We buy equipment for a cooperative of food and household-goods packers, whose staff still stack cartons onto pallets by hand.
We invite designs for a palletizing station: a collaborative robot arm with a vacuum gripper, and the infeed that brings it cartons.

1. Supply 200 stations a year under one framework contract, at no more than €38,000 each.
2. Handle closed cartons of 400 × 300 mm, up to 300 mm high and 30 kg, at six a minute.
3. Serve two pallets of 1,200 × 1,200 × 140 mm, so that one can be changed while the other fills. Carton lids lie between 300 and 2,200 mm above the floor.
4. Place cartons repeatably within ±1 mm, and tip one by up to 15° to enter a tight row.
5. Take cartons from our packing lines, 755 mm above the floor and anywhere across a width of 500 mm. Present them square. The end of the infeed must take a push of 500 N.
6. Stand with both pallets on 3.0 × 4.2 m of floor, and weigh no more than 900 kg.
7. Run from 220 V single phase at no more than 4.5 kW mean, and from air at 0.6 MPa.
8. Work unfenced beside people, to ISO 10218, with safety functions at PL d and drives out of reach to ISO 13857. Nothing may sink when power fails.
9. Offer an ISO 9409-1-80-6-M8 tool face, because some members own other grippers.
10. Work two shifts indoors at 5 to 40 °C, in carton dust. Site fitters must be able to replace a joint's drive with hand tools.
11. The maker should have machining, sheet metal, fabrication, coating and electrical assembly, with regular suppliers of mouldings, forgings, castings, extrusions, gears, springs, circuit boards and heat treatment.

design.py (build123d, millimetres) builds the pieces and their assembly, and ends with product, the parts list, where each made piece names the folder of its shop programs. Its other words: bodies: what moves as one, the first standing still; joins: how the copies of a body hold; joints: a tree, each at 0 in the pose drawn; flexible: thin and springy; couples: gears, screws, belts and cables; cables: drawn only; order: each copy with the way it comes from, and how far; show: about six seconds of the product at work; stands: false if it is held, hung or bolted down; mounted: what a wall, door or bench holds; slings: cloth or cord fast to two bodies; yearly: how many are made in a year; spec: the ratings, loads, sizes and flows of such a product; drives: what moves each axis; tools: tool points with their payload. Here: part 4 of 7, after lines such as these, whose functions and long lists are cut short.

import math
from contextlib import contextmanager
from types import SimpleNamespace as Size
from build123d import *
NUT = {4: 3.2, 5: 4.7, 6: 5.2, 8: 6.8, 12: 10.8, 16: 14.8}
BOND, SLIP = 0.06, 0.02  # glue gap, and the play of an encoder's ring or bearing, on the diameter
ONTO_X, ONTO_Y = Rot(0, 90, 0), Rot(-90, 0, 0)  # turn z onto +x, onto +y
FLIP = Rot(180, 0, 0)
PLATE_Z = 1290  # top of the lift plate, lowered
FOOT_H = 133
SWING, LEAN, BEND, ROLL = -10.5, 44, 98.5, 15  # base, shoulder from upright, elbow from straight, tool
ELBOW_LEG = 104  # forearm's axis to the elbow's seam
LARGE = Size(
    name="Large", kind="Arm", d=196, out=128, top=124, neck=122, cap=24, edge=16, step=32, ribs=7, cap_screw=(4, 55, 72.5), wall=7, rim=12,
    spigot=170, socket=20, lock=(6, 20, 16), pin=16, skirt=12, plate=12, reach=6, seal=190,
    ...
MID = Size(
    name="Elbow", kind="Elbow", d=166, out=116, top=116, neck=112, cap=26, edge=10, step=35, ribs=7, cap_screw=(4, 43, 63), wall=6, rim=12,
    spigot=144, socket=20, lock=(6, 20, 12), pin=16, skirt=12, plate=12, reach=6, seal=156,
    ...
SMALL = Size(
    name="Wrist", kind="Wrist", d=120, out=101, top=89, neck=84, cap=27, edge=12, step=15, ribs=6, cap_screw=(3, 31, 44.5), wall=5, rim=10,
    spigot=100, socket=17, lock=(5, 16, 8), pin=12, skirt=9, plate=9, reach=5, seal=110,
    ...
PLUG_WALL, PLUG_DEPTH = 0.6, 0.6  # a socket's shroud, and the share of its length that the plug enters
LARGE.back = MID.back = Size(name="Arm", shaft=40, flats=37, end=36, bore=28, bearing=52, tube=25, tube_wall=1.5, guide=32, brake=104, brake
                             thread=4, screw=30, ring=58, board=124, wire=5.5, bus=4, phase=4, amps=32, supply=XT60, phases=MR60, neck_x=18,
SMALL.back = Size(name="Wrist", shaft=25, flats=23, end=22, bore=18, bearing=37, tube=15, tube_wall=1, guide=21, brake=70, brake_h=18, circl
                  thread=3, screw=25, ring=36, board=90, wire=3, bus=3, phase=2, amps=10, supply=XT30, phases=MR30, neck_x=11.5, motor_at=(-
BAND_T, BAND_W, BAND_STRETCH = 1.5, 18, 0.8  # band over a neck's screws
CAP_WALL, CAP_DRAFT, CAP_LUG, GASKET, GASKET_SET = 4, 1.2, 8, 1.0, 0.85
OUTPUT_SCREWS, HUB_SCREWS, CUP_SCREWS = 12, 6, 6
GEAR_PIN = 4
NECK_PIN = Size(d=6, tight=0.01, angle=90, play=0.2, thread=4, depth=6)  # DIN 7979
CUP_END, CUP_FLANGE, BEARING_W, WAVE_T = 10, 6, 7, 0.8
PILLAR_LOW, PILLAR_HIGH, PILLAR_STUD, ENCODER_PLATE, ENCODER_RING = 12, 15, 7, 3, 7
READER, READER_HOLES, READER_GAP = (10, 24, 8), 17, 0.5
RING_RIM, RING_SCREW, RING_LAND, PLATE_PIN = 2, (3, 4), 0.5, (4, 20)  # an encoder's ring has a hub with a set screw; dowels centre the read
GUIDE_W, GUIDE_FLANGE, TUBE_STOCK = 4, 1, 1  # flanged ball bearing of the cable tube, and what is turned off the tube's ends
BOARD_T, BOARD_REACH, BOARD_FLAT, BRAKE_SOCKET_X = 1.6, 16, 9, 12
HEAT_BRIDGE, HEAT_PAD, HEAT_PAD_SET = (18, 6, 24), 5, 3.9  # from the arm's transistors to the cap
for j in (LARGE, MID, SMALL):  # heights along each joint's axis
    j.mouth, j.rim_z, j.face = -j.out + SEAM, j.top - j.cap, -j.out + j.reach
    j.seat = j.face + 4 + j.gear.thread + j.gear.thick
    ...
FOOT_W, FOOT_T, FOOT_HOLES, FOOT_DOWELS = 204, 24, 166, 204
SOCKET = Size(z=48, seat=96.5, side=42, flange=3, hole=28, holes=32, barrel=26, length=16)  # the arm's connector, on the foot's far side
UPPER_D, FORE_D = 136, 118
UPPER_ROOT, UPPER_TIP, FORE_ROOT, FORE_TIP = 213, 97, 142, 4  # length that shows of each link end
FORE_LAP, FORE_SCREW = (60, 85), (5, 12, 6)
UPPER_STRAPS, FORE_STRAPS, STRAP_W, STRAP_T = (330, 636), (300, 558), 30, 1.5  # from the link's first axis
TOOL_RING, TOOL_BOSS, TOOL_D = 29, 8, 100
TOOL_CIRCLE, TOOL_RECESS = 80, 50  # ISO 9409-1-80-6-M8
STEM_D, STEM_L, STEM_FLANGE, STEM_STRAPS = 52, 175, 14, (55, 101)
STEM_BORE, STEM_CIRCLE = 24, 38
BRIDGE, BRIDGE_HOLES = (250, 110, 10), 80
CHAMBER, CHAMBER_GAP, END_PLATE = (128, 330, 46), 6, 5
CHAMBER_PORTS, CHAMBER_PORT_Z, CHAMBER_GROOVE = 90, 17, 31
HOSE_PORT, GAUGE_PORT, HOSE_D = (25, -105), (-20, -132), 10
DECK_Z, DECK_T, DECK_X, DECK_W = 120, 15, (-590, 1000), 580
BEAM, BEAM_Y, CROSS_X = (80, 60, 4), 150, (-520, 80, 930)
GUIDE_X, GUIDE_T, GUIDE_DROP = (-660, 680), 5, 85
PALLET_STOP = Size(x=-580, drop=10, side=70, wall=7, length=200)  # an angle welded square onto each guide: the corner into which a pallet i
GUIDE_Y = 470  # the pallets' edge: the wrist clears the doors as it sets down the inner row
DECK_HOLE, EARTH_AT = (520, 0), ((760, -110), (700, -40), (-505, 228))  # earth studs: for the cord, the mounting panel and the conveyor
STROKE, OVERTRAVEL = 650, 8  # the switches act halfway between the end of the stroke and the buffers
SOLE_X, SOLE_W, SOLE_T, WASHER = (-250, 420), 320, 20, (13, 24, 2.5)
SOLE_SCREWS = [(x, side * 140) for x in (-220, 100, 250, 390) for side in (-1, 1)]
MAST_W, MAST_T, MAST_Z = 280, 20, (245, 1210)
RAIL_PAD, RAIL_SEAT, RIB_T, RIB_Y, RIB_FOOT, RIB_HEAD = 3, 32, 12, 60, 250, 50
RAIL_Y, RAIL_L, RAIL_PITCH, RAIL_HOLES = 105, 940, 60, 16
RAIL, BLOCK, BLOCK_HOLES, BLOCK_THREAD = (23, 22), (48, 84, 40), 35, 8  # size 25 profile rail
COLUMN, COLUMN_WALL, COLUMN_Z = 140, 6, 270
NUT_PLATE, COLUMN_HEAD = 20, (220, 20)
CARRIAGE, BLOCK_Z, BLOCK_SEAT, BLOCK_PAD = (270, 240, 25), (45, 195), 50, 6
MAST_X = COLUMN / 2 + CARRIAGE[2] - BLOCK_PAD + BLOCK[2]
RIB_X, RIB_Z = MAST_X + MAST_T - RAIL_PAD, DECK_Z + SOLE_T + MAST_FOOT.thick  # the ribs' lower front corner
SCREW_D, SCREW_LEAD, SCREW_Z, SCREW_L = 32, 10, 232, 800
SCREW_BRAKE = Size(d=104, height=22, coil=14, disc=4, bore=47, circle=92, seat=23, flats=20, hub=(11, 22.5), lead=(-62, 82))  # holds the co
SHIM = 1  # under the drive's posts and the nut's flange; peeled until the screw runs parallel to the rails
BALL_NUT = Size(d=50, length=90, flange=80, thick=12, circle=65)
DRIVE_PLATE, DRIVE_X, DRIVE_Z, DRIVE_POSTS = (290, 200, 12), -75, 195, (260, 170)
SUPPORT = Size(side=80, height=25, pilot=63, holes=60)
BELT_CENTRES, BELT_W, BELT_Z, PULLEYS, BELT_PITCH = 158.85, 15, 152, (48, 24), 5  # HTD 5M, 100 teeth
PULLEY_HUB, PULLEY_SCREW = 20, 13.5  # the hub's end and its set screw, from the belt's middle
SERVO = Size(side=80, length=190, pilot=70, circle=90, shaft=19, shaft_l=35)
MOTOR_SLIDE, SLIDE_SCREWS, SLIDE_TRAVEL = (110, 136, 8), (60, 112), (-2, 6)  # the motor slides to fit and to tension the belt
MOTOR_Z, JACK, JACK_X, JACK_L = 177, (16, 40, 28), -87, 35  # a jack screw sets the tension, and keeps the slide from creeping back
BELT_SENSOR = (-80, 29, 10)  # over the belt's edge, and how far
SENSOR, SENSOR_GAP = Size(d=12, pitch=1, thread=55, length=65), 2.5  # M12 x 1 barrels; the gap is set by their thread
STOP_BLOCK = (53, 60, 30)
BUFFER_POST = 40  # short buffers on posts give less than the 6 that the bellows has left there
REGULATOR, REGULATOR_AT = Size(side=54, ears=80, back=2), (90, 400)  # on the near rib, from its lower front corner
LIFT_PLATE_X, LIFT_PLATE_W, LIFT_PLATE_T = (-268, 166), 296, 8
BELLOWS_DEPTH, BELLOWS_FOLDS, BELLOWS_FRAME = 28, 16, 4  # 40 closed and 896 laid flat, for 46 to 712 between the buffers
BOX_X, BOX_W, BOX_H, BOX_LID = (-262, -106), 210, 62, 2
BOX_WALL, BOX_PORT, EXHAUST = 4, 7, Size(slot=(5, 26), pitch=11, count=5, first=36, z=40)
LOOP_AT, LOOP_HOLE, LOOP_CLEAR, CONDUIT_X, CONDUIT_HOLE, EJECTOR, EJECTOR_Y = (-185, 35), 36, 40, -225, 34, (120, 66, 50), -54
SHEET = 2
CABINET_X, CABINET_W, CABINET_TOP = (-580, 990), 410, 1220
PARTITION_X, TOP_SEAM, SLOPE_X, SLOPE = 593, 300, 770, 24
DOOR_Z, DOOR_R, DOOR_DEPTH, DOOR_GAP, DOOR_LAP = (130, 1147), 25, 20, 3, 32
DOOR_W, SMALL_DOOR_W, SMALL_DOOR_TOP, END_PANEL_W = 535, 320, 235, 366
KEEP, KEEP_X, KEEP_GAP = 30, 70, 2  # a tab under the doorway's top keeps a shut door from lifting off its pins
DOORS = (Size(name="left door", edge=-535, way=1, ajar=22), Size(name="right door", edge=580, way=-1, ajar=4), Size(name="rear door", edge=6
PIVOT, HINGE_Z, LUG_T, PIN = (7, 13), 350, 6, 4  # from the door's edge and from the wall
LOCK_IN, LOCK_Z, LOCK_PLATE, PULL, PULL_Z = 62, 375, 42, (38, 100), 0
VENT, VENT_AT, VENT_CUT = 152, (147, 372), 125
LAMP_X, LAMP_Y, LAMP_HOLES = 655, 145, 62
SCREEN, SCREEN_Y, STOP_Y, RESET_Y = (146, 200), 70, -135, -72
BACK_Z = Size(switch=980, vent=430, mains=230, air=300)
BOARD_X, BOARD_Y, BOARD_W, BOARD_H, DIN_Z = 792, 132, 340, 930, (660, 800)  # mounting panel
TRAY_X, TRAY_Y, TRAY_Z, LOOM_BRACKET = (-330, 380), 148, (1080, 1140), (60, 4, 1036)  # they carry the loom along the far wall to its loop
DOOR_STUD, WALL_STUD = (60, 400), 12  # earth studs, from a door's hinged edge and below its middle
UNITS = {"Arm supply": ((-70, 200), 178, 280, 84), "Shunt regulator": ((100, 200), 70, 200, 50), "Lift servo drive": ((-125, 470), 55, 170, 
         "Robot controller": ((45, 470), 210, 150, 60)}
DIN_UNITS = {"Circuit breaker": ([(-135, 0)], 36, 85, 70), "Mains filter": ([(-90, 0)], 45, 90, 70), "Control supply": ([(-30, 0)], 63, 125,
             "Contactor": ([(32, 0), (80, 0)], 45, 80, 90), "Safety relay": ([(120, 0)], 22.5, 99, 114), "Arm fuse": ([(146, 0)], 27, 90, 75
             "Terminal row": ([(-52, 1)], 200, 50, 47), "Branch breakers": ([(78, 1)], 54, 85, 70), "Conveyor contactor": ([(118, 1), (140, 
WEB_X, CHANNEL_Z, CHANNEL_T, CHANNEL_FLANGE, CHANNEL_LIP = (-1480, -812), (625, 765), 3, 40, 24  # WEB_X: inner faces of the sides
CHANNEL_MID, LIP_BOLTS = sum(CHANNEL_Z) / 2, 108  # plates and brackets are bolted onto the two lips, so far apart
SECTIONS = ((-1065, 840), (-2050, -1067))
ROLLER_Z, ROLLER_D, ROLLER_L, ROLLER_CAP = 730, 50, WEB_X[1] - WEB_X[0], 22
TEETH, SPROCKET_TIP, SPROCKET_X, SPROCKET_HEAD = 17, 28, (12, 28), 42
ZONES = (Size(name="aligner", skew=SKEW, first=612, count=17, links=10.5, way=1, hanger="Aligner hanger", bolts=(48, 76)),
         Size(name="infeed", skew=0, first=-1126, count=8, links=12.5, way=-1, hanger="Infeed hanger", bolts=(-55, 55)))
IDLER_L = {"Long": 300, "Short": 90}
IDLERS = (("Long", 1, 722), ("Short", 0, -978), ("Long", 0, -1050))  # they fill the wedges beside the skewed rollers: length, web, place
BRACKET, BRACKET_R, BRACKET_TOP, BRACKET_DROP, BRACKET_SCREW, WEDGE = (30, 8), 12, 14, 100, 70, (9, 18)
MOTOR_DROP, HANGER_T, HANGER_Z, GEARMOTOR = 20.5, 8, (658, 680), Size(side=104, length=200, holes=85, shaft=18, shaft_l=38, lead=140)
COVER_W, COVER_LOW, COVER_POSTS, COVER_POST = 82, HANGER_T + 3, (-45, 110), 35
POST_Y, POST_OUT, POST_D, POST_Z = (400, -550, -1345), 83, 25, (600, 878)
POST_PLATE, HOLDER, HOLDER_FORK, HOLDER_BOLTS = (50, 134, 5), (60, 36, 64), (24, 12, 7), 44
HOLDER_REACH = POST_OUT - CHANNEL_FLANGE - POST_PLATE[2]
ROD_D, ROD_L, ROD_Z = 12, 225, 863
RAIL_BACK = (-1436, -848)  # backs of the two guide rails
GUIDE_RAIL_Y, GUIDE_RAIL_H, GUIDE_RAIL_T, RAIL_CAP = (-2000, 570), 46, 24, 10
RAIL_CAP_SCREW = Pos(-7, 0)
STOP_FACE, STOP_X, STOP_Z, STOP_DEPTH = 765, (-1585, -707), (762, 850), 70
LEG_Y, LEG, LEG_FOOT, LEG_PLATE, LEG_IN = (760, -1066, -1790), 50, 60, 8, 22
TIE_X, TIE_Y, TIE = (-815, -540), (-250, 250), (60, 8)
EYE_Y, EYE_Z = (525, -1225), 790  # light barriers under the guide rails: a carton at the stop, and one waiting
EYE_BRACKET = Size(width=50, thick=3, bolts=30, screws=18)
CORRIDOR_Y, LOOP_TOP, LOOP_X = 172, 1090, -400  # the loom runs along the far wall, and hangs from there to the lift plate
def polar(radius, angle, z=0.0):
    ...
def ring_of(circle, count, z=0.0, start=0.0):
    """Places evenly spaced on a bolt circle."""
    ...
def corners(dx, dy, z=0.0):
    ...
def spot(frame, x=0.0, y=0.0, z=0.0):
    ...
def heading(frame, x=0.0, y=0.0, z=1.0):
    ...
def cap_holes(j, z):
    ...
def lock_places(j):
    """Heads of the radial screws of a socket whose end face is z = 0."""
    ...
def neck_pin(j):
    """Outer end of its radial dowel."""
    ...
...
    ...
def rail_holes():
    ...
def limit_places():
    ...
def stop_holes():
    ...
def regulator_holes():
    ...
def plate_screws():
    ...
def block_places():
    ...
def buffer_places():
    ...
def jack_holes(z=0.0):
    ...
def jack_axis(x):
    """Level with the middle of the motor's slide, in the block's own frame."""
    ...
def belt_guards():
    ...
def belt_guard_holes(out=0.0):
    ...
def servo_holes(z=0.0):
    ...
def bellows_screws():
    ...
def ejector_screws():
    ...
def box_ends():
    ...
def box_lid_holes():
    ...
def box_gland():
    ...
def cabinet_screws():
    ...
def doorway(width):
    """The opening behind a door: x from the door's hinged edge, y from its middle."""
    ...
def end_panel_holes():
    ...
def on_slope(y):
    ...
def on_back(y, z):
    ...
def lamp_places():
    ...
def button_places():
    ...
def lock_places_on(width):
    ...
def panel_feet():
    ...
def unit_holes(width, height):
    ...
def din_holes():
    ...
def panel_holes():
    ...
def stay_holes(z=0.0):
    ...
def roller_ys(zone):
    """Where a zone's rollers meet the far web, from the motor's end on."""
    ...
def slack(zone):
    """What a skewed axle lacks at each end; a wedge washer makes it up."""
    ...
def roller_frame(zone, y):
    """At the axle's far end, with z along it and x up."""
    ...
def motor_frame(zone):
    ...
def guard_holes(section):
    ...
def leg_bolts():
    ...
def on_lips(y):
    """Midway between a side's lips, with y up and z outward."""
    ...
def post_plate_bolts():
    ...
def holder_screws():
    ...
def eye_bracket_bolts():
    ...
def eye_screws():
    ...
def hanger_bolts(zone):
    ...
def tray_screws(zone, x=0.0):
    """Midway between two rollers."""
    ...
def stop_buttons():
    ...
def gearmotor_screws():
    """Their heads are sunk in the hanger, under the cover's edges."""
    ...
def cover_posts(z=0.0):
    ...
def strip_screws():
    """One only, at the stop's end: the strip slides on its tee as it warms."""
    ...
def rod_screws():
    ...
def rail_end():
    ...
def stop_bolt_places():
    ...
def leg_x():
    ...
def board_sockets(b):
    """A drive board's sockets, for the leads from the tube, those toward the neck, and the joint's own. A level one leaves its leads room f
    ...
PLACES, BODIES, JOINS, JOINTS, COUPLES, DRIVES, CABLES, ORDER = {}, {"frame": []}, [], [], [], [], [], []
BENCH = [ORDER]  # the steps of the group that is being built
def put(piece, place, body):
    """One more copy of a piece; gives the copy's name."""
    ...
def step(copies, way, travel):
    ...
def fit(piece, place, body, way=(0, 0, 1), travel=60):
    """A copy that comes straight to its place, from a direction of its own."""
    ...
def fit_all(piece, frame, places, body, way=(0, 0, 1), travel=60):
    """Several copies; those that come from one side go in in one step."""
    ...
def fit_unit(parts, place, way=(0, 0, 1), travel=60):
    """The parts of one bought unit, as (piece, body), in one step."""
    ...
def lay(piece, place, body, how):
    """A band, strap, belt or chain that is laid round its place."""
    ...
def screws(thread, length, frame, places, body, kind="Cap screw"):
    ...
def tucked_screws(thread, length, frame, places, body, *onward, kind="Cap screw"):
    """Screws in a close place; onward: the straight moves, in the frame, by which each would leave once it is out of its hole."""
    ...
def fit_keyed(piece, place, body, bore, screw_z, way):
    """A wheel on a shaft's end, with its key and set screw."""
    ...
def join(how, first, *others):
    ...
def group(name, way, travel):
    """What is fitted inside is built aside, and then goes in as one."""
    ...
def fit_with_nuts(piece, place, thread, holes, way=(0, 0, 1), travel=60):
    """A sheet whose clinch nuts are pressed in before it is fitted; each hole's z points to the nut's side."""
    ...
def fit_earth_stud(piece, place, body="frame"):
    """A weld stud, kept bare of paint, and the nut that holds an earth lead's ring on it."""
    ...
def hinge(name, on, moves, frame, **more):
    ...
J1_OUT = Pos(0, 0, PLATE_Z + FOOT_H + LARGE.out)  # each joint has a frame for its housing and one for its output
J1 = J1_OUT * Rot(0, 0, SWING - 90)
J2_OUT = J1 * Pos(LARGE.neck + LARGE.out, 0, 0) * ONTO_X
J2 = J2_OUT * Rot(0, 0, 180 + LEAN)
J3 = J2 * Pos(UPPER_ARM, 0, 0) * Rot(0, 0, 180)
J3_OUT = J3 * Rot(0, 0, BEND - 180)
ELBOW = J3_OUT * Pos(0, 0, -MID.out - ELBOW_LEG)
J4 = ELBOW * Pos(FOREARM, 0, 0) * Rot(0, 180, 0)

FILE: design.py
WRIST_STEP = Pos(0, 0, -SMALL.out - SMALL.neck) * Rot(0, -90, 0)
J4_OUT = J4 * Rot(0, 0, LEAN + BEND - 270)
J5 = J4_OUT * WRIST_STEP
J5_OUT = J5 * Rot(0, 0, -90)
J6 = J5_OUT * WRIST_STEP
J6_OUT = J6 * Rot(0, 0, ROLL)
TOOL = J6_OUT * Pos(0, 0, -SMALL.out - TOOL_RING - TOOL_BOSS)
ROOF = TOOL * Pos(0, 0, -STEM_L - BRIDGE[2])
MODULES = {"base": (LARGE, J1, J1_OUT, "turret", "column"), "shoulder": (LARGE, J2, J2_OUT, "upper arm", "turret"), "elbow": (MID, J3, J3_OUT, "upper arm", "forearm"),
           "wrist 1": (SMALL, J4, J4_OUT, "forearm", "wrist link"), "wrist 2": (SMALL, J5, J5_OUT, "wrist link", "hand"), "wrist 3": (SMALL, J6, J6_OUT, "hand", "gripper")}

def build_joint(name, j, frame, out_frame, body, out_body, flange=None):
    """One joint module, from the gear to the board. flange: another piece that takes the output flange's place, and where its origin lies."""
    size, b, rotor = j.name, j.back, f"{name} rotor"

    def at(z):
        return frame * Pos(0, 0, z)

    housing = fit(f"{size} housing", frame, body)
    join("press", housing, fit(f"Dowel {GEAR_PIN}x{3 * GEAR_PIN}", frame * gear_pin(j, j.seat - 1.5 * GEAR_PIN), body, (0, 0, -1)))
    with group(f"{name} drive", heading(frame, 0, 0, -1), 260):
        output = put(f"{size} gear output", out_frame * Pos(0, 0, j.face), out_body)
        generator = put(f"{size} wave generator", at(j.rear + 4), rotor)
        step([put(f"{size} gear case", at(j.seat), body), output, generator], None, 0)
        shaft = fit(f"{size} rotor shaft", at(j.rear + 4), rotor)
        screws(j.hub[1], j.hub[2], frame, ring_of(j.hub[0], HUB_SCREWS, j.rear + 4 + hub_length(j)), rotor)
        magnets = fit(f"{size} rotor", at(j.stack), rotor, travel=130)
        inner, outer = fit_unit([(f"{b.name} bearing inner ring", rotor), (f"{b.name} bearing outer ring", body)], at(j.bearing))
        fit(f"{b.name} wave spring", at(j.bearing + BEARING_W), body)
        with group(f"{name} stator", heading(frame), 140):
            cup = fit(f"{size} motor cup", at(j.rear), body)
            stator, _ = fit_unit([(f"{size} stator", body), (f"{size} windings", body)], at(j.stack), (0, 0, -1), 90)
        screws(j.cup.thread, 16, frame, ring_of(j.cup.circle, CUP_SCREWS, j.rear + CUP_FLANGE), body)
        join("glue", cup, fit(f"{size} lead bush", frame * lead_hole(j), body, travel=15))
        brake, _ = fit_unit([(f"{j.kind} brake body", body), (f"{j.kind} brake disc", rotor)], at(j.brake))
        screws(b.thread, b.screw, frame, ring_of(b.circle, 3, j.brake + b.brake_h), body)
        ring = at(j.encoder - 3) * FLIP
        fit(f"{b.name} motor encoder ring", ring, rotor, (0, 0, -1))
        screws(*RING_SCREW, ring, [Pos(0, -SLIP / 2) * ring_screw(b.end)], rotor, "Set screw")
        join("press", brake, *fit_all("Dowel {}x{}".format(*PLATE_PIN), frame, plate_pins(b, j.encoder + ENCODER_PLATE - PLATE_PIN[1]), body))
        fit_all(f"{b.name} low pillar", frame, ring_of(b.circle, 3, j.encoder - PILLAR_LOW, 60), body)
        with group(f"{name} encoder plate", heading(frame), 60):
            plate = fit(f"{b.name} encoder plate", at(j.encoder), body)
            guide, _ = fit_unit([(f"{b.name} tube bearing", body), (f"{b.name} tube bearing inner ring", out_body)], at(j.encoder))
            join("glue", plate, guide)  # retaining compound
            for reader, place in (("motor", at(j.encoder) * reader_place(b, 120) * FLIP), ("output", at(j.encoder + ENCODER_PLATE) * reader_place(b, 240))):
                fit(f"{b.name} {reader} encoder reader", place, body)
                screws(2.5, 12, place, reader_holes(READER[2]), body)
        fit_all(f"{b.name} high pillar", frame, ring_of(b.circle, 3, j.encoder + ENCODER_PLATE, 60), body)
    screws(j.gear.thread, j.gear.screw, frame, [place * FLIP for place in gear_screws(j, j.seat - j.gear.thick)], body)
    seal = fit(f"{size} lip seal", at(j.mouth), body, (0, 0, -1))
    face = out_frame * Pos(0, 0, j.face)
    with group(f"{name} output", heading(frame, 0, 0, -1), 260):
        piece, below = flange or (f"{size} output flange", 0)
        flange = fit(piece, face * Pos(0, 0, -below), out_body)
        dowel = fit(f"Dowel {j.gear.dowel}x{3 * j.gear.dowel}", face * output_dowel(j, -1.5 * j.gear.dowel), out_body)
        tube = fit(f"{size} cable tube", face * Pos(0, 0, 3 - j.plate), out_body)
    screws(j.gear.out_thread, j.gear.out_screw, face, [place * FLIP for place in output_holes(j, -j.plate)], out_body)
    ring = at(j.encoder + GUIDE_W + RING_LAND)  # with its set screw slack it slides off, and the joint comes apart
    fit(f"{b.name} output encoder ring", ring, out_body)
    tucked_screws(*RING_SCREW, ring, [Pos(0, -SLIP / 2) * ring_screw(b.tube)], out_body, (0, 0, 60), kind="Set screw")
    grommet = fit(f"{b.name} tube grommet", at(j.tube_end), out_body)
    with group(f"{name} board", heading(frame), 60):
        board = fit(f"{j.kind} drive board", at(j.board), body)
        join("solder", board, *[fit(f"{socket.piece} socket", at(j.board) * socket.place, body) for socket in board_sockets(b).values()])
    screws(b.thread, 8, frame, ring_of(b.circle, 3, j.board + BOARD_T, 60), body)
    join("glue", shaft, magnets)
    join("glue", cup, stator)
    join("glue", tube, flange)
    join("press", shaft, inner)
    join("press", housing, seal)
    join("press", flange, dowel)
    join("press", tube, grommet)  # on its rib
    hinge(rotor, body, rotor, frame)
    COUPLES.append({"follows": rotor, "drive": name, "ratio": -j.gear.ratio, "between": [generator, output], "unit": True})
    DRIVES.append({"joint": name, "by": [stator, magnets], "rated": j.rated, "peak": j.peak, "speed": j.speed, "brake": True})
    return housing


def close_joint(name, j, frame, body):
    """The cap goes on once the harness is plugged to the board. The supply ends at the last joint."""
    for use, socket in board_sockets(j.back).items():
        if (name, use) != ("wrist 3", "tube supply"):
            place = frame * Pos(0, 0, j.board) * socket.place
            seat = f"{socket.piece} socket-{PLACES[f'{socket.piece} socket'].index(place) + 1}"
            plug, out = put(f"{socket.piece} plug", place, body), PLUG_DEPTH * socket.kind.length + 1
            BENCH[-1].append({"put": [plug], "path": [[out * v for v in heading(place, *mating_plane(socket.kind).z_dir)], [40 * v for v in heading(place)]]})
            join("press", seat, plug)  # held by its sprung contacts
    fit(f"{j.name} cap gasket", frame * Pos(0, 0, j.rim_z - (GASKET - GASKET_SET) / 2), body)
    rim = frame * Pos(0, 0, j.rim_z + GASKET_SET)
    if j is SMALL:
        fit(f"{j.name} cap", rim, body)
    else:
        with group(f"{name} cap", heading(frame), 80):
            cap, low = fit(f"{j.name} cap", rim, body), rim * Pos(0, 0, heat_seat(j) - HEAT_BRIDGE[2])
            bridges = fit_all("Heat bridge", low, heat_places(j), body, (0, 0, -1))
            for bridge, pad in zip(bridges, fit_all("Heat pad", low * Pos(0, 0, -(HEAT_PAD + HEAT_PAD_SET) / 2), heat_places(j), body, (0, 0, -1))):
                join("glue", bridge, cap, pad)  # filled epoxy in the cap; the pad is self-adhesive
    fit_all(f"Cap screw M{j.cap_screw[0]}x16", rim, cap_holes(j, CAP_LUG), body)


def close_neck(j, face, neck, body):
    """The radial dowel and screws of a socket, and the band over them."""
    join("press", neck, fit(f"Dowel {NECK_PIN.d}x{j.pin}", face * neck_pin(j) * Pos(0, 0, -j.pin), body))
    screws(*j.lock[:2], face, lock_places(j), body, "Countersunk screw")
    join("clamp", neck, lay(f"{j.name} band", face * Pos(0, 0, -BAND_W), body, "opened"))  # stretched over the neck


def lay_strap(link, tube, place, body, carrier):
    """A strap with its buckle, round a link and the conduit."""
    fit(f"{link} buckle", place * buckle_place(tube), body)
    join("tie", carrier, lay(f"{link} strap", place, body, "wound"))


def neck_face(j, frame):
    return frame * Pos(j.neck, 0, 0) * ONTO_X


def build_arm():
    foot = Pos(0, 0, PLATE_Z)
    with group("base joint", (0, 0, 1), 100):
        base = build_joint("base", LARGE, J1, J1_OUT, "turret", "column", ("Foot", FOOT_H + LARGE.reach))
        fit("Base socket", foot * socket_seat(), "column")
        screws(4, 10, foot * socket_seat(), socket_holes(SOCKET.flange), "column", "Button screw")
    for hole in corners(FOOT_HOLES, FOOT_HOLES, FOOT_T):
        tucked_screws(12, 50, foot, [hole], "column", (0, 2 * hole.position.Y, 0))
    fit("Base plug", foot * socket_seat(), "column")

    with group("shoulder joint", heading(J2), 60):
        shoulder = build_joint("shoulder", LARGE, J2, J2_OUT, "upper arm", "turret")
    close_neck(LARGE, neck_face(LARGE, J1), base, "turret")

    root, tip = neck_face(LARGE, J2), neck_face(MID, J3)
    with group("upper arm", heading(root), 60):  # welded in a fixture that holds both ends by their dowel holes
        tube = fit("Upper arm tube", root * Pos(0, 0, UPPER_ROOT), "upper arm")
        join("weld", tube, fit("Upper arm root", root, "upper arm", (0, 0, -1)), fit("Upper arm tip", tip, "upper arm", (0, 0, -1)))
    close_neck(LARGE, root, shoulder, "upper arm")
    with group("elbow joint", heading(root), 60):
        elbow = build_joint("elbow", MID, J3, J3_OUT, "upper arm", "forearm")
    close_neck(MID, tip, elbow, "upper arm")
    for at in UPPER_STRAPS:
        lay_strap("Upper arm", UPPER_D, J2 * Pos(at, 0, 0) * ONTO_X * Rot(0, 0, -90) * FLIP, "upper arm", tube)

    bend = fit("Forearm elbow", ELBOW, "forearm", (0, 0, -1))
    close_neck(MID, ELBOW * Pos(0, 0, ELBOW_LEG), bend, "forearm")
    root, tip = neck_face(MID, ELBOW), neck_face(SMALL, J4)
    with group("forearm", heading(root), 60):
        tube = fit("Forearm tube", root * Pos(0, 0, FORE_ROOT), "forearm")
        join("glue", tube, fit("Forearm root", root, "forearm", (0, 0, -1), 90), fit("Forearm tip", tip, "forearm", (0, 0, -1), 110))
        screws(*FORE_SCREW[:2], root, [place for at in FORE_STRAPS for place in fore_screws(at - MID.neck)], "forearm", "Countersunk screw")
    close_neck(MID, root, bend, "forearm")
    for at in FORE_STRAPS:
        lay_strap("Forearm", FORE_D, ELBOW * Pos(at, 0, 0) * ONTO_X * Rot(0, 0, -90) * FLIP, "forearm", tube)

    for name, frame, out_frame, body, out_body, flange in (("wrist 1", J4, J4_OUT, "forearm", "wrist link", None), ("wrist 2", J5, J5_OUT, "wrist link", "hand", None),
                                                           ("wrist 3", J6, J6_OUT, "hand", "gripper", ("Tool flange", 0))):
        with group(f"{name} joint", heading(frame, -1, 0, 0), 60):
            housing = build_joint(name, SMALL, frame, out_frame, body, out_body, flange)
        close_neck(SMALL, neck_face(SMALL, frame), housing, body)
        hinge(name, body, out_body, frame, range=[-180, 180])
    for name, (j, frame, _, body, _) in MODULES.items():
        close_joint(name, j, frame, body)

    # The controller's safety monitor keeps the arm within these ranges, and the controller keeps it clear of itself and of the cabinet.
    hinge("base", "column", "turret", J1, range=[-170 - SWING, 170 - SWING])
    hinge("shoulder", "turret", "upper arm", J2, range=[-170 - LEAN, 170 - LEAN])
    hinge("elbow", "upper arm", "forearm", J3, range=[-170 - BEND, 170 - BEND])


def hose_elbows():
    return [place * Pos(HOSE_PORT) * Rot(0, 0, turn) for place, turn in zip(chamber_places(), (100, 180))]


def build_gripper():
    body = "gripper"
    join("press", "Tool flange-1", fit("Dowel 8x20", TOOL * Pos(polar(TOOL_CIRCLE / 2, 45, -10)), body, (0, 0, -1)))
    stem = fit("Stem", TOOL, body, (0, 0, -1))
    screws(8, 20, TOOL, [place * FLIP for place in ring_of(TOOL_CIRCLE, 6, -5.5, 15)], body)
    fit("Bridge", ROOF, body, (0, 0, -1))
    screws(6, 25, ROOF, [place * FLIP for place in ring_of(STEM_CIRCLE, 6, 0.2)], body, "Countersunk screw")
    for side, place, elbow in zip(("left", "right"), chamber_places(), hose_elbows()):
        roof = ROOF * place
        with group(f"{side} chamber", (0, 0, -1), 80):
            fit("Chamber", roof, body)
            for end in chamber_ends():
                fit("End gasket", roof * end * Pos(0, 0, (GASKET_SET - GASKET) / 2), body)
                fit("End plate", roof * end * Pos(0, 0, GASKET_SET), body)
                screws(5, 16, roof * end * Pos(0, 0, GASKET_SET + END_PLATE - 0.1), end_holes(), body, "Countersunk screw")
            fittings = fit_all("Cup fitting", roof, [at * FLIP for at in cup_places()], body)  # these and the ports are sealed with thread sealant
            for fitting, cup in zip(fittings, fit_all("Suction cup", roof, [at * FLIP for at in cup_places()], body)):
                join("press", fitting, cup)  # over the fitting's barb, which isn't drawn
            fit("Hose elbow", ROOF * elbow, body)
            if side == "left":
                fit("Vacuum gauge", roof * Pos(GAUGE_PORT), body)
            else:
                fit("Port plug", roof * Pos(GAUGE_PORT), body)
        tucked_screws(6, 20, roof, corners(CHAMBER_PORTS, BRIDGE_HOLES, BRIDGE[2]), body, (0, 0, 10), (3 * place.position.X, 0, 0))
    for at in STEM_STRAPS:
        lay_strap("Stem", STEM_D, TOOL * Pos(0, 0, -at) * Rot(0, 0, 180), body, stem)


# ---------------------------------------------------------------- base and lift

DECK = Pos(0, 0, DECK_Z)
MAST = Pos(MAST_X, 0, sum(MAST_Z) / 2) * Location(Plane((0, 0, 0), x_dir=(0, -1, 0), z_dir=(-1, 0, 0)))
AIR = Pos(RIB_X, -RIB_Y - RIB_T / 2, RIB_Z) * Rot(90, 0, 0) * Pos(REGULATOR_AT)


def belt_sensor():
    return Pos(*BELT_SENSOR[:2], BELT_Z + BELT_W / 2 + BELT_SENSOR[2]) * FLIP


def build_base():
    under = DECK_Z - DECK_T
    deck = fit("Deck", Pos(0, 0, under), "frame")
    beams = fit_all("Long beam", Pos(DECK_X[0] + 20, 0, under - BEAM[1] / 2), [Pos(0, side * BEAM_Y) * ONTO_X for side in (-1, 1)], "frame", (1, 0, 0))
    beams += fit_all("Cross beam", Pos(0, BEAM[0] / 2 - BEAM_Y, under - BEAM[1] / 2), [Pos(x, 0) * ONTO_Y for x in CROSS_X], "frame", (0, 1, 0), 90)
    join("weld", deck, *beams)
    for at in EARTH_AT:
        fit_earth_stud(deck, DECK * Pos(at))
    join("snap", deck, fit("Deck bush", DECK * Pos(DECK_HOLE), "frame"))
    for k, place in enumerate(level_places()):
        with group(f"foot {k + 1}", (0, 0, -1), 30):
            fit("Base foot", place, "frame")
            fit("Nut M16", place * Pos(0, 0, under - NUT[16]), "frame")
    for name, side, sensor, stop_y in zip(("near", "far"), sides(), pallet_sensors(), (-GUIDE_Y, GUIDE_Y + PALLET_STOP.length)):
        with group(f"{name} pallet guide", (0, 0, 1), 10):
            guide = fit("Pallet guide", DECK * side, "frame")
            join("weld", guide, fit("Pallet stop", DECK * Pos(PALLET_STOP.x, stop_y, -PALLET_STOP.drop) * Rot(90, 0, 180), "frame", (0, 0, -math.copysign(1, stop_y)), 10))
            face = DECK * side * sensor
            join("glue", guide, fit("Pallet sensor", face * Pos(0, 0, -1), "frame", (0, 0, -1)))  # medium thread lock; sunk, so that no pallet strikes it
            fit("Sensor nut", face * Pos(0, 0, -GUIDE_T) * FLIP, "frame", travel=70)
        BENCH[-1][-1].update({"from": heading(side, 0, -1, 0), "travel": 80})
        screws(5, 16, DECK * side * Pos(0, 0, GUIDE_T - 0.1), guide_screws(), "frame", "Countersunk screw")


def build_lift():
    sole_top, drive_top, head = DECK_Z + SOLE_T, DRIVE_Z + DRIVE_PLATE[2], PLATE_Z - LIFT_PLATE_T
    fit("Sole plate", DECK, "frame")
    fit_all("Washer M12", Pos(0, 0, sole_top), [Pos(p) for p in SOLE_SCREWS], "frame", travel=10)
    screws(12, 35, Pos(0, 0, sole_top + WASHER[2]), [Pos(p) for p in SOLE_SCREWS], "frame")
    with group("mast", (0, 0, 1), 40):
        foot = fit("Mast foot", Pos(0, 0, sole_top), "frame")
        ribs = fit_all("Mast rib", Pos(RIB_X, 0, RIB_Z), [Pos(0, side * RIB_Y + RIB_T / 2) * Rot(90, 0, 0) for side in (-1, 1)], "frame", (0, 1, 0))
        mast = fit("Mast plate", MAST, "frame")
        join("weld", foot, *ribs)
        join("weld", mast, *ribs)
    fit_all("Washer M12", Location(), mast_screws(RIB_Z), "frame", travel=10)
    screws(12, 40, Location(), mast_screws(RIB_Z + WASHER[2]), "frame")
    for side in (-1, 1):
        rail = MAST * Pos(side * RAIL_Y, 0)
        fit("Rail", rail, "frame")
        screws(6, 25, rail * Pos(0, 0, RAIL[1] - 9), rail_holes(), "frame")
    fit_all("Limit switch", MAST * Pos(0, 0, BLOCK[2] - BLOCK_PAD - SENSOR_GAP), limit_places(), "frame", (0, 0, -1), 70)  # they sense the carriage plate's edges
    fit_all("Sensor nut", MAST * Pos(0, 0, RAIL_PAD), limit_places(), "frame")
    fit("Air regulator", AIR, "frame")
    screws(5, 10, AIR * Pos(0, 0, REGULATOR.back), regulator_holes(), "frame")
    fit_all("Post shim", Pos(0, 0, sole_top), drive_posts(), "frame")
    fit_all("Drive post", Pos(0, 0, sole_top + SHIM), drive_posts(), "frame")

    carriage = Pos(COLUMN / 2, 0, COLUMN_Z) * Location(Plane((0, 0, 0), x_dir=(0, 1, 0), z_dir=(1, 0, 0)))
    support, motor, jack, brake = Pos(0, 0, drive_top), Pos(-BELT_CENTRES, 0, MOTOR_Z), Pos(JACK_X, 0, DRIVE_Z), Pos(0, 0, DRIVE_Z) * FLIP
    with group("column", (0, 0, 1), 1100):  # its blocks run onto the rails from above; the brake holds the drive on the screw
        column = fit("Column", Pos(0, 0, COLUMN_Z + NUT_PLATE), "column")
        join("weld", column, fit("Nut plate", Pos(0, 0, COLUMN_Z), "column", (0, 0, -1)), fit("Column head", Pos(0, 0, head - COLUMN_HEAD[1]), "column"),
             fit("Carriage plate", carriage, "column"))
        fit_all("Rail block", MAST, [Pos(side * RAIL_Y, COLUMN_Z + z - sum(MAST_Z) / 2) for side in (-1, 1) for z in BLOCK_Z], "column", (0, 0, -1))
        screws(6, 25, carriage, [block * hole * FLIP for block in block_places() for hole in corners(BLOCK_HOLES, BLOCK_HOLES)], "column")
        fit_all("Nut shim", Pos(0, 0, COLUMN_Z - SHIM), ring_of(BALL_NUT.circle, 6), "column", (0, 0, -1))
        screw, nut = put("Ball screw", Pos(0, 0, SCREW_Z), "lift screw"), put("Ball nut", Pos(0, 0, COLUMN_Z - SHIM), "column")
        step([screw, nut], [0, 0, -1], SCREW_L)
        screws(8, 30, Pos(0, 0, COLUMN_Z - SHIM - BALL_NUT.thick), [place * FLIP for place in ring_of(BALL_NUT.circle, 6)], "column")
        with group("lift drive", (0, 0, -1), 120):
            join("snap", fit("Drive plate", Pos(0, 0, DRIVE_Z), "frame"), fit("Brake lead bush", support * Pos(SCREW_BRAKE.lead), "frame"))
            fit_unit([("Support housing", "frame"), ("Support race", "lift screw")], support)
            screws(8, 20, support, corners(SUPPORT.holes, SUPPORT.holes, SUPPORT.height - 15), "frame")
            fit_all("Slide post", motor, corners(*SLIDE_SCREWS), "frame", (0, 0, -1))
            fit("Motor slide", motor * Pos(0, 0, -MOTOR_SLIDE[2]), "frame", (0, 0, -1))
            screws(8, 40, motor, corners(*SLIDE_SCREWS, drive_top - MOTOR_Z), "frame")
            case, shaft = fit_unit([("Servo case", "frame"), ("Servo shaft", "lift motor")], motor, travel=90)
            screws(6, 16, motor, servo_holes(10), "frame")
            fit("Jack block", jack, "frame", (0, 0, -1))
            screws(6, 20, jack, jack_holes(DRIVE_PLATE[2]), "frame")
            with group("jack screw", (1, 0, 0), JACK_L):
                fit("Jack screw", jack * jack_axis(MOTOR_SLIDE[0] / 2 - BELT_CENTRES + JACK_L - JACK_X), "frame")
                fit("Nut M6", jack * jack_axis(JACK[0] / 2), "frame", (0, 0, -1), JACK_L)
            join("glue", "Drive plate-1", fit("Belt sensor", belt_sensor(), "frame", (0, 0, -1)))  # medium thread lock
            fit("Sensor nut", support * Pos(BELT_SENSOR[:2]), "frame")
            fit_all("Buffer post", support, buffer_places(), "frame")
            fit_all("Lower buffer", support * Pos(0, 0, BUFFER_POST), buffer_places(), "frame")
        fit("Lock nut", support * Pos(0, 0, -22.5), "lift screw", (0, 0, -1))
        fit_unit([("Screw brake body", "frame"), ("Screw brake disc", "lift screw")], brake)
        screws(5, 30, brake, ring_of(SCREW_BRAKE.circle, 3, SCREW_BRAKE.height), "frame")
        big = fit_keyed("Screw pulley", Pos(0, 0, BELT_Z), "lift screw", 20, PULLEY_SCREW, (0, 0, -1))
        small = fit_keyed("Motor pulley", Pos(-BELT_CENTRES, 0, BELT_Z), "lift motor", SERVO.shaft, PULLEY_SCREW, (0, 0, -1))
        belt = lay("Lift belt", Pos(0, 0, BELT_Z) * Rot(0, 0, 180), "frame", "wound")
    screws(8, 80, support, drive_posts(), "frame")
    for half in belt_guards():
        out = Vector(heading(half, 0, -1, 0))  # it is lifted over the sole plate's screws
        BENCH[-1].append({"put": [put("Belt guard", Pos(0, 0, DRIVE_Z) * half, "frame")], "path": [list(15 * out), [0, 0, 15], list(95 * out)]})
        screws(5, 10, Pos(0, 0, DRIVE_Z) * half, belt_guard_holes(SHEET), "frame", "Button screw")
    block = Pos(MAST_X - RAIL_PAD, 0, MAST_Z[1] - STOP_BLOCK[2] / 2)
    with group("upper stop", (0, 0, 1), 50):
        fit("Stop block", block, "frame")
        fit("Upper buffer", block * Pos(8 - STOP_BLOCK[0], 0, -STOP_BLOCK[2] / 2) * FLIP, "frame")
    screws(8, 30, MAST * Pos(0, 0, RAIL_PAD - MAST_T), [hole * FLIP for hole in stop_holes()], "frame")

    JOINTS.append({"name": "lift", "type": "slide", "on": "frame", "moves": "column", "at": [MAST_X, 0, COLUMN_Z], "axis": [0, 0, 1], "range": [0, STROKE]})
    hinge("lift screw", "frame", "lift screw", support)
    hinge("lift motor", "frame", "lift motor", motor)
    COUPLES.append({"follows": "lift screw", "drive": "lift", "ratio": -360 / SCREW_LEAD, "between": [screw, nut], "unit": True})
    COUPLES.append({"follows": "lift motor", "drive": "lift screw", "between": [small, big], "belt": belt})
    DRIVES.append({"joint": "lift", "by": [case, shaft], "rated": 3000, "peak": 9000, "speed": 150, "brake": True})


def build_lift_top():
    plate, under = Pos(0, 0, PLATE_Z), Pos(0, 0, PLATE_Z - LIFT_PLATE_T)
    lower = fit("Lower bellows frame", Pos(0, 0, CABINET_TOP), "frame", travel=80)
    screws(4, 10, Pos(0, 0, CABINET_TOP + BELLOWS_FRAME), bellows_screws(), "frame", "Countersunk screw")
    bellows = fit("Bellows", Pos(0, 0, CABINET_TOP + BELLOWS_FRAME), "frame", travel=80)
    join("glue", bellows, lower, fit("Upper bellows frame", under * Pos(0, 0, -BELLOWS_FRAME), "column"))
    with group("lift plate", (0, 0, 1), 60):
        lift_plate = fit("Lift plate", under, "column")
        with group("junction box", (0, 0, 1), 30):
            join("snap", fit("Junction box", plate, "column"), fit("Conduit bush", plate * Pos(CONDUIT_X, BOX_W / 2, BOX_H / 2) * ONTO_Y, "column"))
            fit("Harness gland", plate * box_gland(), "column")
            BENCH[-1].append({"put": [put("Panel nut", plate * box_gland() * Pos(0, 0, -BOX_WALL) * FLIP, "column")], "path": [[0, -15, 0], [120, 0, 0]]})
            fit("Ejector", plate * Pos(sum(BOX_X) / 2, EJECTOR_Y, BOX_WALL), "column", (-1, 0, 0), 160)
            for piece, end in zip(("Box lid", "Box back"), box_ends()):
                fit(piece, plate * end, "column")
                screws(4, 10, plate * end * Pos(0, 0, BOX_LID), box_lid_holes(), "column", "Button screw")
        screws(5, 20, under, [hole * FLIP for hole in ejector_screws()], "column")
        join("press", lift_plate, *fit_all("Dowel 8x16", under, foot_dowels(0), "column"))
        join("snap", lift_plate, fit("Loop bush", under * Pos(LOOP_AT) * FLIP, "column"))
    screws(8, 25, plate * Pos(0, 0, -0.2), plate_screws(), "column", "Countersunk screw")
    screws(4, 12, plate * Pos(0, 0, -0.1), bellows_screws(), "column", "Countersunk screw")


# ---------------------------------------------------------------- cabinet and electrics

FACING = Rot(90, 0, 0)  # z toward the near side, y up
PANEL = Pos(BOARD_X, BOARD_Y, DECK_Z) * FACING
END = Pos(CABINET_X[0], 0, DECK_Z) * Location(Plane((0, 0, 0), x_dir=(0, -1, 0), z_dir=(-1, 0, 0)))


def build_electrics():
    with group("mounting panel", (0, 0, 1), 30):
        panel = fit("Mounting panel", PANEL, "frame")
        join("press", panel, *fit_all("Clinch nut M4", PANEL * Pos(0, 0, -SHEET), [hole * FLIP for hole in panel_holes()], "frame"))
        for name, (at, width, height, _) in UNITS.items():
            fit(name, PANEL * Pos(at), "frame")
            screws(4, 8, PANEL * Pos(*at, SHEET), unit_holes(width, height), "frame")
        rails = fit_all("Mounting rail", PANEL, [Pos(0, y) for y in DIN_Z], "frame")
        screws(4, 6, PANEL, [Pos(0, y, 1) * hole for y in DIN_Z for hole in din_holes()], "frame")
        for name, (places, *_) in DIN_UNITS.items():
            for x, row in places:
                join("snap", rails[row], fit(name, PANEL * Pos(x, DIN_Z[row]), "frame"))
    screws(6, 12, DECK * Pos(0, 0, SHEET), panel_feet(), "frame")


def pivot_of(door):
    """A door's hinge axis, at half its height."""
    return Pos(door.edge + door.way * PIVOT[0], -CABINET_W / 2 - PIVOT[1], sum(DOOR_Z) / 2)


def face_of(door):
    return pivot_of(door) * Rot(0, 0, -door.way * door.ajar) * FACING * Rot(0, 0, 90 - 90 * door.way) * Pos(-PIVOT[0], 0, DOOR_DEPTH - PIVOT[1])


def lug_turn(door):
    return Rot(0, 90 - 90 * door.way, 0)


def door_studs(door):
    """The two ends of a door's earth strap: inside its skin, and inside the wall beside its hinges."""
    x, drop = DOOR_STUD
    return face_of(door) * Pos(x, -door.way * drop, -SHEET) * FLIP, Pos(door.edge + door.way * WALL_STUD, SHEET - CABINET_W / 2, sum(DOOR_Z) / 2 - drop) * ONTO_Y


def end_studs():
    """The same for the end panel."""
    return END * Pos(90, 300, DOOR_DEPTH - SHEET) * FLIP, END * Pos(165, 300, -SHEET) * FLIP


CABINET_STUD = Pos(PARTITION_X + SHEET, -100, DECK_Z + 70) * ONTO_X

def build_cabinet():
    top = Pos(0, 0, CABINET_TOP - SHEET)
    with group("cabinet", (0, 0, 1), 1250):
        near = fit("Near wall", Location(), "frame")
        end = fit_with_nuts("End wall", END * Pos(0, 0, -SHEET), 5, [END * Pos(0, 0, -SHEET) * hole * FLIP for hole in end_panel_holes()])
        partition = fit("Partition", Pos(PARTITION_X + SHEET - CABINET_X[0], 0) * END, "frame", (0, 0, -1))
        with group("far wall", (0, 1, 0), 260):
            far, bracket = fit("Far wall", Location(), "frame"), fit("Loom bracket", Location(), "frame", (0, -1, 0))
            join("weld", far, bracket, fit("Cable tray", Location(), "frame", (0, -1, 0)))
        rear = [fit("Near rear wall", Location(), "frame", (0, -1, 0))]
        with group("far rear wall", (0, 1, 0), 100):
            rear.append(fit("Far rear wall", Location(), "frame"))
            join("weld", rear[1], fit_with_nuts("Panel stay", PANEL, 5, [PANEL * hole * FLIP for hole in stay_holes(-2 * SHEET)]))
        console = fit("Console", Location(), "frame", (1, 0, 1))
        for sheet in (end, partition, fit_with_nuts("Lift top", top, 4, [top * hole * FLIP for hole in bellows_screws()]), fit("Middle top", top, "frame")):
            join("weld", sheet, near, far)
        join("weld", partition, *rear, console)
        join("weld", console, *rear)
        lugs = []
        for door in DOORS:
            for z in (-HINGE_Z, HINGE_Z):
                low = pivot_of(door) * Pos(0, 0, z - 1.5 * LUG_T)
                lugs.append((fit("Wall lug", low * Pos(0, 0, LUG_T * (door.way < 0)) * lug_turn(door), "frame", (0, -1, 0)), low))
                join("weld", rear[0] if door is DOORS[2] else near, lugs[-1][0])
            fit_earth_stud(rear[0] if door is DOORS[2] else near, door_studs(door)[1])
        fit_earth_stud(end, end_studs()[1])
        fit_earth_stud(partition, CABINET_STUD)
        for lug, low in lugs:
            join("press", lug, fit(f"Dowel {PIN}x12", low, "frame"))
        join("snap", bracket, fit("Loom bush", Pos(LOOP_X, LOOP_AT[1], LOOM_BRACKET[2] + LOOM_BRACKET[1]), "frame", travel=20))
        join("snap", console, *fit_all("Lamp bush", Pos(0, 0, -SHEET), [lamp * FLIP for lamp in lamp_places()], "frame", travel=20))
        for lamp, lens in zip(lamp_places(), ("White lamp lens", "Green lamp lens")):
            fit_unit([(piece, "frame") for piece in ("Lamp body", "Lamp stalk", "Lamp head", lens)], lamp)
            screws(4, 8, lamp, [hole * FLIP for hole in ring_of(LAMP_HOLES, 4, -SHEET, 45)], "frame")
        join("snap", console, fit("Touch screen", on_slope(SCREEN_Y), "frame"), fit("Inlet grille", on_back(0, BACK_Z.vent), "frame"))
        for piece, place in zip(("Emergency stop", "Reset button", "Main switch", "Mains gland", "Air gland", "Release button", "Guard socket"), button_places()):
            fit(piece, place, "frame")
            fit("Panel nut", place * Pos(0, 0, -SHEET) * FLIP, "frame")
    tucked_screws(6, 12, DECK * Pos(0, 0, SHEET), cabinet_screws(), "frame", (0, 0, 780), (0, -CABINET_W - 50, 0), kind="Flange bolt")  # through the doorways
    screws(5, 10, PANEL, stay_holes(), "frame", "Button screw")


def build_doors():
    for door in DOORS:
        face, small = face_of(door), door is DOORS[2]
        kind, width = ("Rear door", SMALL_DOOR_W) if small else ("Door", DOOR_W)
        with group(door.name, (0, 0, 1), 0):
            skin = fit(f"{kind} skin", face, door.name)
            hinges = [pivot_of(door) * Pos(0, 0, z) * Rot(0, 0, -door.way * door.ajar) * lug_turn(door) for z in (-HINGE_Z, HINGE_Z)]
            join("weld", skin, *[fit("Door lug", place, door.name, (0, 1, 0)) for place in hinges], fit(f"{kind} rim", face, door.name, (0, 0, -1)))
            fit_earth_stud(skin, door_studs(door)[0], door.name)
            keep = face * Pos(0, door.way * (doorway(width)[1][1] - KEEP_GAP - LUG_T / 2) - LUG_T / 2, -SHEET) * ONTO_Y
            join("weld", skin, fit("Door keep", keep, door.name, (0, 1, 0)))
            join("glue", skin, fit(f"{kind} seal", face, door.name, (0, 0, -1)))  # self-adhesive
            join("snap", skin, fit("Filter fan", face * Pos(VENT_AT), door.name) if small else fit("Door pull", face * Pos(width - LOCK_IN, PULL_Z), door.name))
            for k, place in enumerate(lock_places_on(width)):
                lock, name = face * place, f"{door.name} lock {k + 1}"
                housing, plug = fit_unit([("Lock housing", door.name), ("Lock plug", name)], lock)
                fit("Panel nut", lock * Pos(0, 0, -SHEET) * FLIP, door.name)
                fit("Lock cam", lock * Pos(0, 0, -DOOR_DEPTH - SHEET - 4.5), name, (0, 0, -1))
                screws(5, 8, lock * Pos(0, 0, -DOOR_DEPTH - SHEET - 4.5), [FLIP], name, "Button screw")
                hinge(name, door.name, name, lock, range=[0, 90], holds_by=[plug, housing])
        axis = pivot_of(door) * Rot(90 + 90 * door.way, 0, 0)  # a door is hung half open, where its keep is clear of the wall
        BENCH[-1][-1] = {"put": ["@" + door.name], "turn": {"at": spot(axis), "axis": heading(axis), "angle": 45 - door.ajar}, "path": [[0, 0, 2 * LUG_T], [-70 * door.way, -70, 0]]}
        hinge(door.name, "frame", door.name, axis, range=[-door.ajar, 90 - door.ajar], holds_by="hand", lifts_off=True)
    panel = END * Pos(-END_PANEL_W / 2, sum(DOOR_Z) / 2 - DECK_Z, DOOR_DEPTH)
    with group("end panel", (-1, 0, 0), 30):
        skin = fit("End panel skin", panel, "frame")
        join("weld", skin, *fit_all("Panel sleeve", END, end_panel_holes(), "frame", (0, 0, -1)), fit("End panel rim", panel, "frame", (0, 0, -1)))
        fit_earth_stud(skin, end_studs()[0])
    fit_all("Panel screw", END * Pos(0, 0, DOOR_DEPTH), end_panel_holes(), "frame", travel=35)


# ---------------------------------------------------------------- conveyor

FAR, NEAR = Pos(WEB_X[1], 0), Pos(WEB_X[0], 0)
CONVEYOR_STUD = DECK * Pos(TIE_X[1] - 100, TIE_Y[1], TIE[1])


def mirrored(place):
    """Where a screw of the far side's web lies on the near side."""
    x, y, z = place.position
    return Pos(-x, y, z) * (ONTO_X if abs(heading(place)[0]) > 0.5 else Location())


def build_stand():
    brace_z, legs = DECK_Z - (LEG - 10) / 2, {}
    with group("conveyor stand", (0, 0, 1), 20):
        for x in leg_x():
            for k, y in enumerate(LEG_Y):
                if k:
                    length = LEG_Y[k - 1] - y
                    brace = fit("Long stringer" if k == 1 else "Short stringer", Pos(x, y + LEG / 2, brace_z) * ONTO_Y, "frame", (0, -1, 0))
                    join("weld", brace, legs[x, k - 1])
                    if k == 1:
                        stringer = brace
                elif x == leg_x()[1]:
                    crosses = fit_all("Cross brace", Pos(leg_x()[0] + LEG / 2, 0, 300), [Pos(0, at) * ONTO_X for at in LEG_Y], "frame")
                legs[x, k] = fit("Leg", Pos(x, y, LEG_FOOT + LEG_PLATE), "frame")
                join("weld", legs[x, k], fit("Leg head", Pos(x, y, CHANNEL_Z[0] - LEG_PLATE), "frame"), fit("Leg sole", Pos(x, y, LEG_FOOT), "frame", (0, 0, -1)), *([brace] if k else []))
        for k, cross in enumerate(crosses):
            join("weld", cross, *[legs[x, k] for x in leg_x()])
        ties = fit_all("Tie", DECK, [Pos(0, y) for y in TIE_Y], "frame")
        join("weld", stringer, *ties)
        fit_earth_stud(ties[1], CONVEYOR_STUD)
        for x, k in legs:
            with group(f"conveyor foot {len(PLACES.get('Conveyor foot', [])) + 1}", (0, 0, -1), 50):
                fit("Conveyor foot", Pos(x, LEG_Y[k]) * Rot(0, 0, 180 * (x == leg_x()[0])), "frame")
                fit("Nut M12", Pos(x, LEG_Y[k], LEG_FOOT - NUT[12]), "frame")
    screws(8, 20, DECK, [Pos(TIE_X[1] - 20, y, TIE[1] - 0.2) for y in TIE_Y], "frame", "Countersunk screw")


def build_zone(zone):
    """A gearmotor, and the rollers that it drives from one to the next."""
    motor, driver = FAR * motor_frame(zone), zone.name
    with group(f"{driver} drive", (0, 0, -1), 150):
        fit(zone.hanger, motor, "frame")
        case, shaft = fit_unit([("Gearmotor case", "frame"), ("Gearmotor shaft", driver)], motor, (0, 0, -1))
        screws(8, 20, motor, gearmotor_screws(), "frame", "Countersunk screw")
        wheel = fit_keyed("Drive sprocket", motor * Pos(0, 0, SPROCKET_X[1]) * FLIP, driver, GEARMOTOR.shaft, 9, (0, 0, -1))
    screws(8, 12, FAR * Pos(CHANNEL_T, 0), [place * FLIP for place in hanger_bolts(zone)], "frame")
    hinge(driver, "frame", driver, motor)
    DRIVES.append({"joint": driver, "by": [case, shaft], "rated": 12, "peak": 20, "speed": 650})
    ends, outside = [FLIP, Pos(0, 0, ROLLER_L)], Pos(0, 0, 2 * slack(zone) + CHANNEL_T / math.cos(math.radians(zone.skew)))
    for k, y in enumerate(roller_ys(zone)):
        name, place = f"{zone.name} roller {k + 1}", FAR * roller_frame(zone, y)
        _, shell, _ = fit_unit([("Roller axle", "frame"), ("Roller", name), ("Roller cap", name)], place, (1, 0, 0), 80)
        if zone.skew:
            fit_all("Wedge washer", place, ends, "frame", (1, 0, 0))
            fit_all("Wedge washer", place, [end * outside * FLIP for end in ends], "frame", (0, 0, -1), 20)
        screws(8, 25 if zone.skew else 16, place, [end * outside for end in ends], "frame")
        links, toward = (zone.links, 90 * zone.way) if k else (MOTOR_DROP, 180)
        chain = lay(f"Chain {round(2 * links + TEETH)}", place * Pos(0, 0, SPROCKET_X[1 if zone.skew else 1 - k % 2]) * Rot(0, 0, toward), "frame", "wound")
        hinge(name, "frame", name, place)
        COUPLES.append({"follows": name, "drive": driver, "between": [shell, wheel], "belt": chain})
        driver, wheel = name, shell
    fit_all("Cover post", motor, cover_posts(HANGER_T), "frame")
    fit("Drive cover", motor, "frame")
    screws(5, 8, motor, cover_posts(HANGER_T + COVER_POST + SHEET), "frame", "Button screw")


def bolt_to_lips(frame, holes, thickness):
    screws(6, 16, frame * Pos(0, 0, thickness), holes, "frame")
    fit_all("Nut M6", frame * Pos(0, 0, -CHANNEL_T), [hole * FLIP for hole in holes], "frame", travel=12)


def build_conveyor():
    build_stand()
    for length, section in zip(("Long", "Short"), SECTIONS):
        fit_with_nuts(f"{length} far channel", FAR, 5, [FAR * Pos(0, 0, -CHANNEL_T) * hole * FLIP for hole in guard_holes(section)])
        fit(f"{length} near channel", NEAR, "frame")
    for side, turn in ((FAR, lambda place: place), (NEAR, mirrored)):
        screws(8, 12, side * Pos(0, 0, CHANNEL_T), [turn(place) for place in leg_bolts()], "frame")

    for place in stop_buttons():
        fit("Emergency stop", NEAR * mirrored(place) * FLIP, "frame")
        fit("Panel nut", NEAR * mirrored(place) * FLIP * Pos(0, 0, -CHANNEL_T) * FLIP, "frame")

    for length, zone in zip(("Long", "Short"), ZONES):
        fit_with_nuts(f"{length} chain tray", FAR, 5, [FAR * hole * FLIP for hole in tray_screws(zone, -SHEET)], travel=100)
        screws(5, 8, FAR, tray_screws(zone, CHANNEL_T), "frame", "Button screw")
    for zone in ZONES:
        build_zone(zone)
    for k, (length, far, y) in enumerate(IDLERS):
        name, thick = f"idler {k + 1}", BRACKET[1]
        place = Pos(WEB_X[1] - thick if far else WEB_X[0] + thick + IDLER_L[length], y, ROLLER_Z) * Rot(0, -90, 0)
        ends = [Pos(0, 0, -thick) * FLIP, Pos(0, 0, IDLER_L[length] + thick)]
        with group(name, (0, 0, 1), 140):
            fit(f"{length} idler bracket", place, "frame")
            fit_unit([(f"{length} idler axle", "frame"), (f"{length} idler", name), (f"{length} idler cap", name)], place, (1, 0, 0))
            screws(8, 16, place, [ends[far]], "frame")
        screws(8, 25, place, [ends[not far] * Pos(0, 0, CHANNEL_T)], "frame")
        screws(8, 12, place, [ends[not far] * Pos(-BRACKET_SCREW, 0, CHANNEL_T)], "frame")
        hinge(name, "frame", name, place)

    for length, section in zip(("Long", "Short"), SECTIONS):
        fit(f"{length} chain guard", FAR, "frame", travel=70)
        screws(5, 8, FAR * Pos(0, 0, SHEET), guard_holes(section), "frame", "Button screw")
    fit_all("Stop spacer", Pos(0, 0, CHANNEL_Z[1]), stop_bolt_places(), "frame")
    fit("End stop", Location(), "frame")
    screws(8, 100, Pos(0, 0, STOP_Z[1]), stop_bolt_places(), "frame")
    fit_all("Nut M8", Pos(0, 0, CHANNEL_Z[1] - CHANNEL_T), [place * FLIP for place in stop_bolt_places()], "frame", travel=20)

    for name, web, back, way in zip(("near", "far"), WEB_X, RAIL_BACK, (-1, 1)):
        outward = Rot(0, 0, 90 - 90 * way)
        for k, y in enumerate(EYE_Y):
            lips = Pos(web, y) * outward * on_lips(0)
            beam = lips * Pos(0, EYE_Z - CHANNEL_MID) * FLIP
            with group(f"{name} light barrier {k + 1}", heading(lips), 30):
                fit("Eye bracket", lips, "frame")
                fit("Photo eye" if name == "near" else "Reflector", beam, "frame")
                screws(3, 8, beam * Pos(0, 0, -EYE_BRACKET.thick), eye_screws(), "frame")
            bolt_to_lips(lips, eye_bracket_bolts(), EYE_BRACKET.thick)
        for k, y in enumerate(POST_Y):
            side = Pos(web, y) * outward
            with group(f"{name} post holder {k + 1}", (way, 0, 0), 30):
                fit("Post plate", side * on_lips(0), "frame")
                fit("Post holder", side * Pos(POST_OUT - HOLDER_REACH, 0, CHANNEL_MID), "frame", (1, 0, 0))
                screws(8, 20, side * on_lips(0) * FLIP, holder_screws(), "frame")
            bolt_to_lips(side * on_lips(0), post_plate_bolts(), POST_PLATE[2])
        posts = [Pos(web + way * POST_OUT, y) * outward for y in POST_Y]
        fit_all("Post", Pos(0, 0, POST_Z[0]), posts, "frame", travel=120)
        fit_all("Clamp bolt", Pos(0, 0, CHANNEL_MID), [post * Pos(POST_D / 2 + 12, 0, z) * ONTO_X for post in posts for z in span(HOLDER_BOLTS)], "frame", travel=20)
        rail = Pos(back, sum(GUIDE_RAIL_Y) / 2, ROD_Z) * Rot(0, 90 - 90 * way, 0)
        with group(f"{name} guide rail", (-way, 0, 0), 270):
            fit("Rail backing", rail, "frame")
            fit_all("Rod", Pos(back, 0, ROD_Z), [Pos(0, y) * outward * ONTO_X for y in POST_Y], "frame")
            screws(5, 25, rail, rod_screws(), "frame", "Countersunk screw")
            fit("Wear strip", rail, "frame", (0, 1, 0), GUIDE_RAIL_Y[1] - GUIDE_RAIL_Y[0] + 10)
            screws(5, 20, rail, strip_screws(), "frame", "Countersunk screw")
            fit("Rail cap", rail * rail_end(), "frame")
            screws(5, 20, rail * rail_end() * Pos(0, 0, RAIL_CAP), [RAIL_CAP_SCREW], "frame")
        fit_all("Star knob", Pos(0, 0, POST_Z[1] + 1), posts, "frame", travel=30)
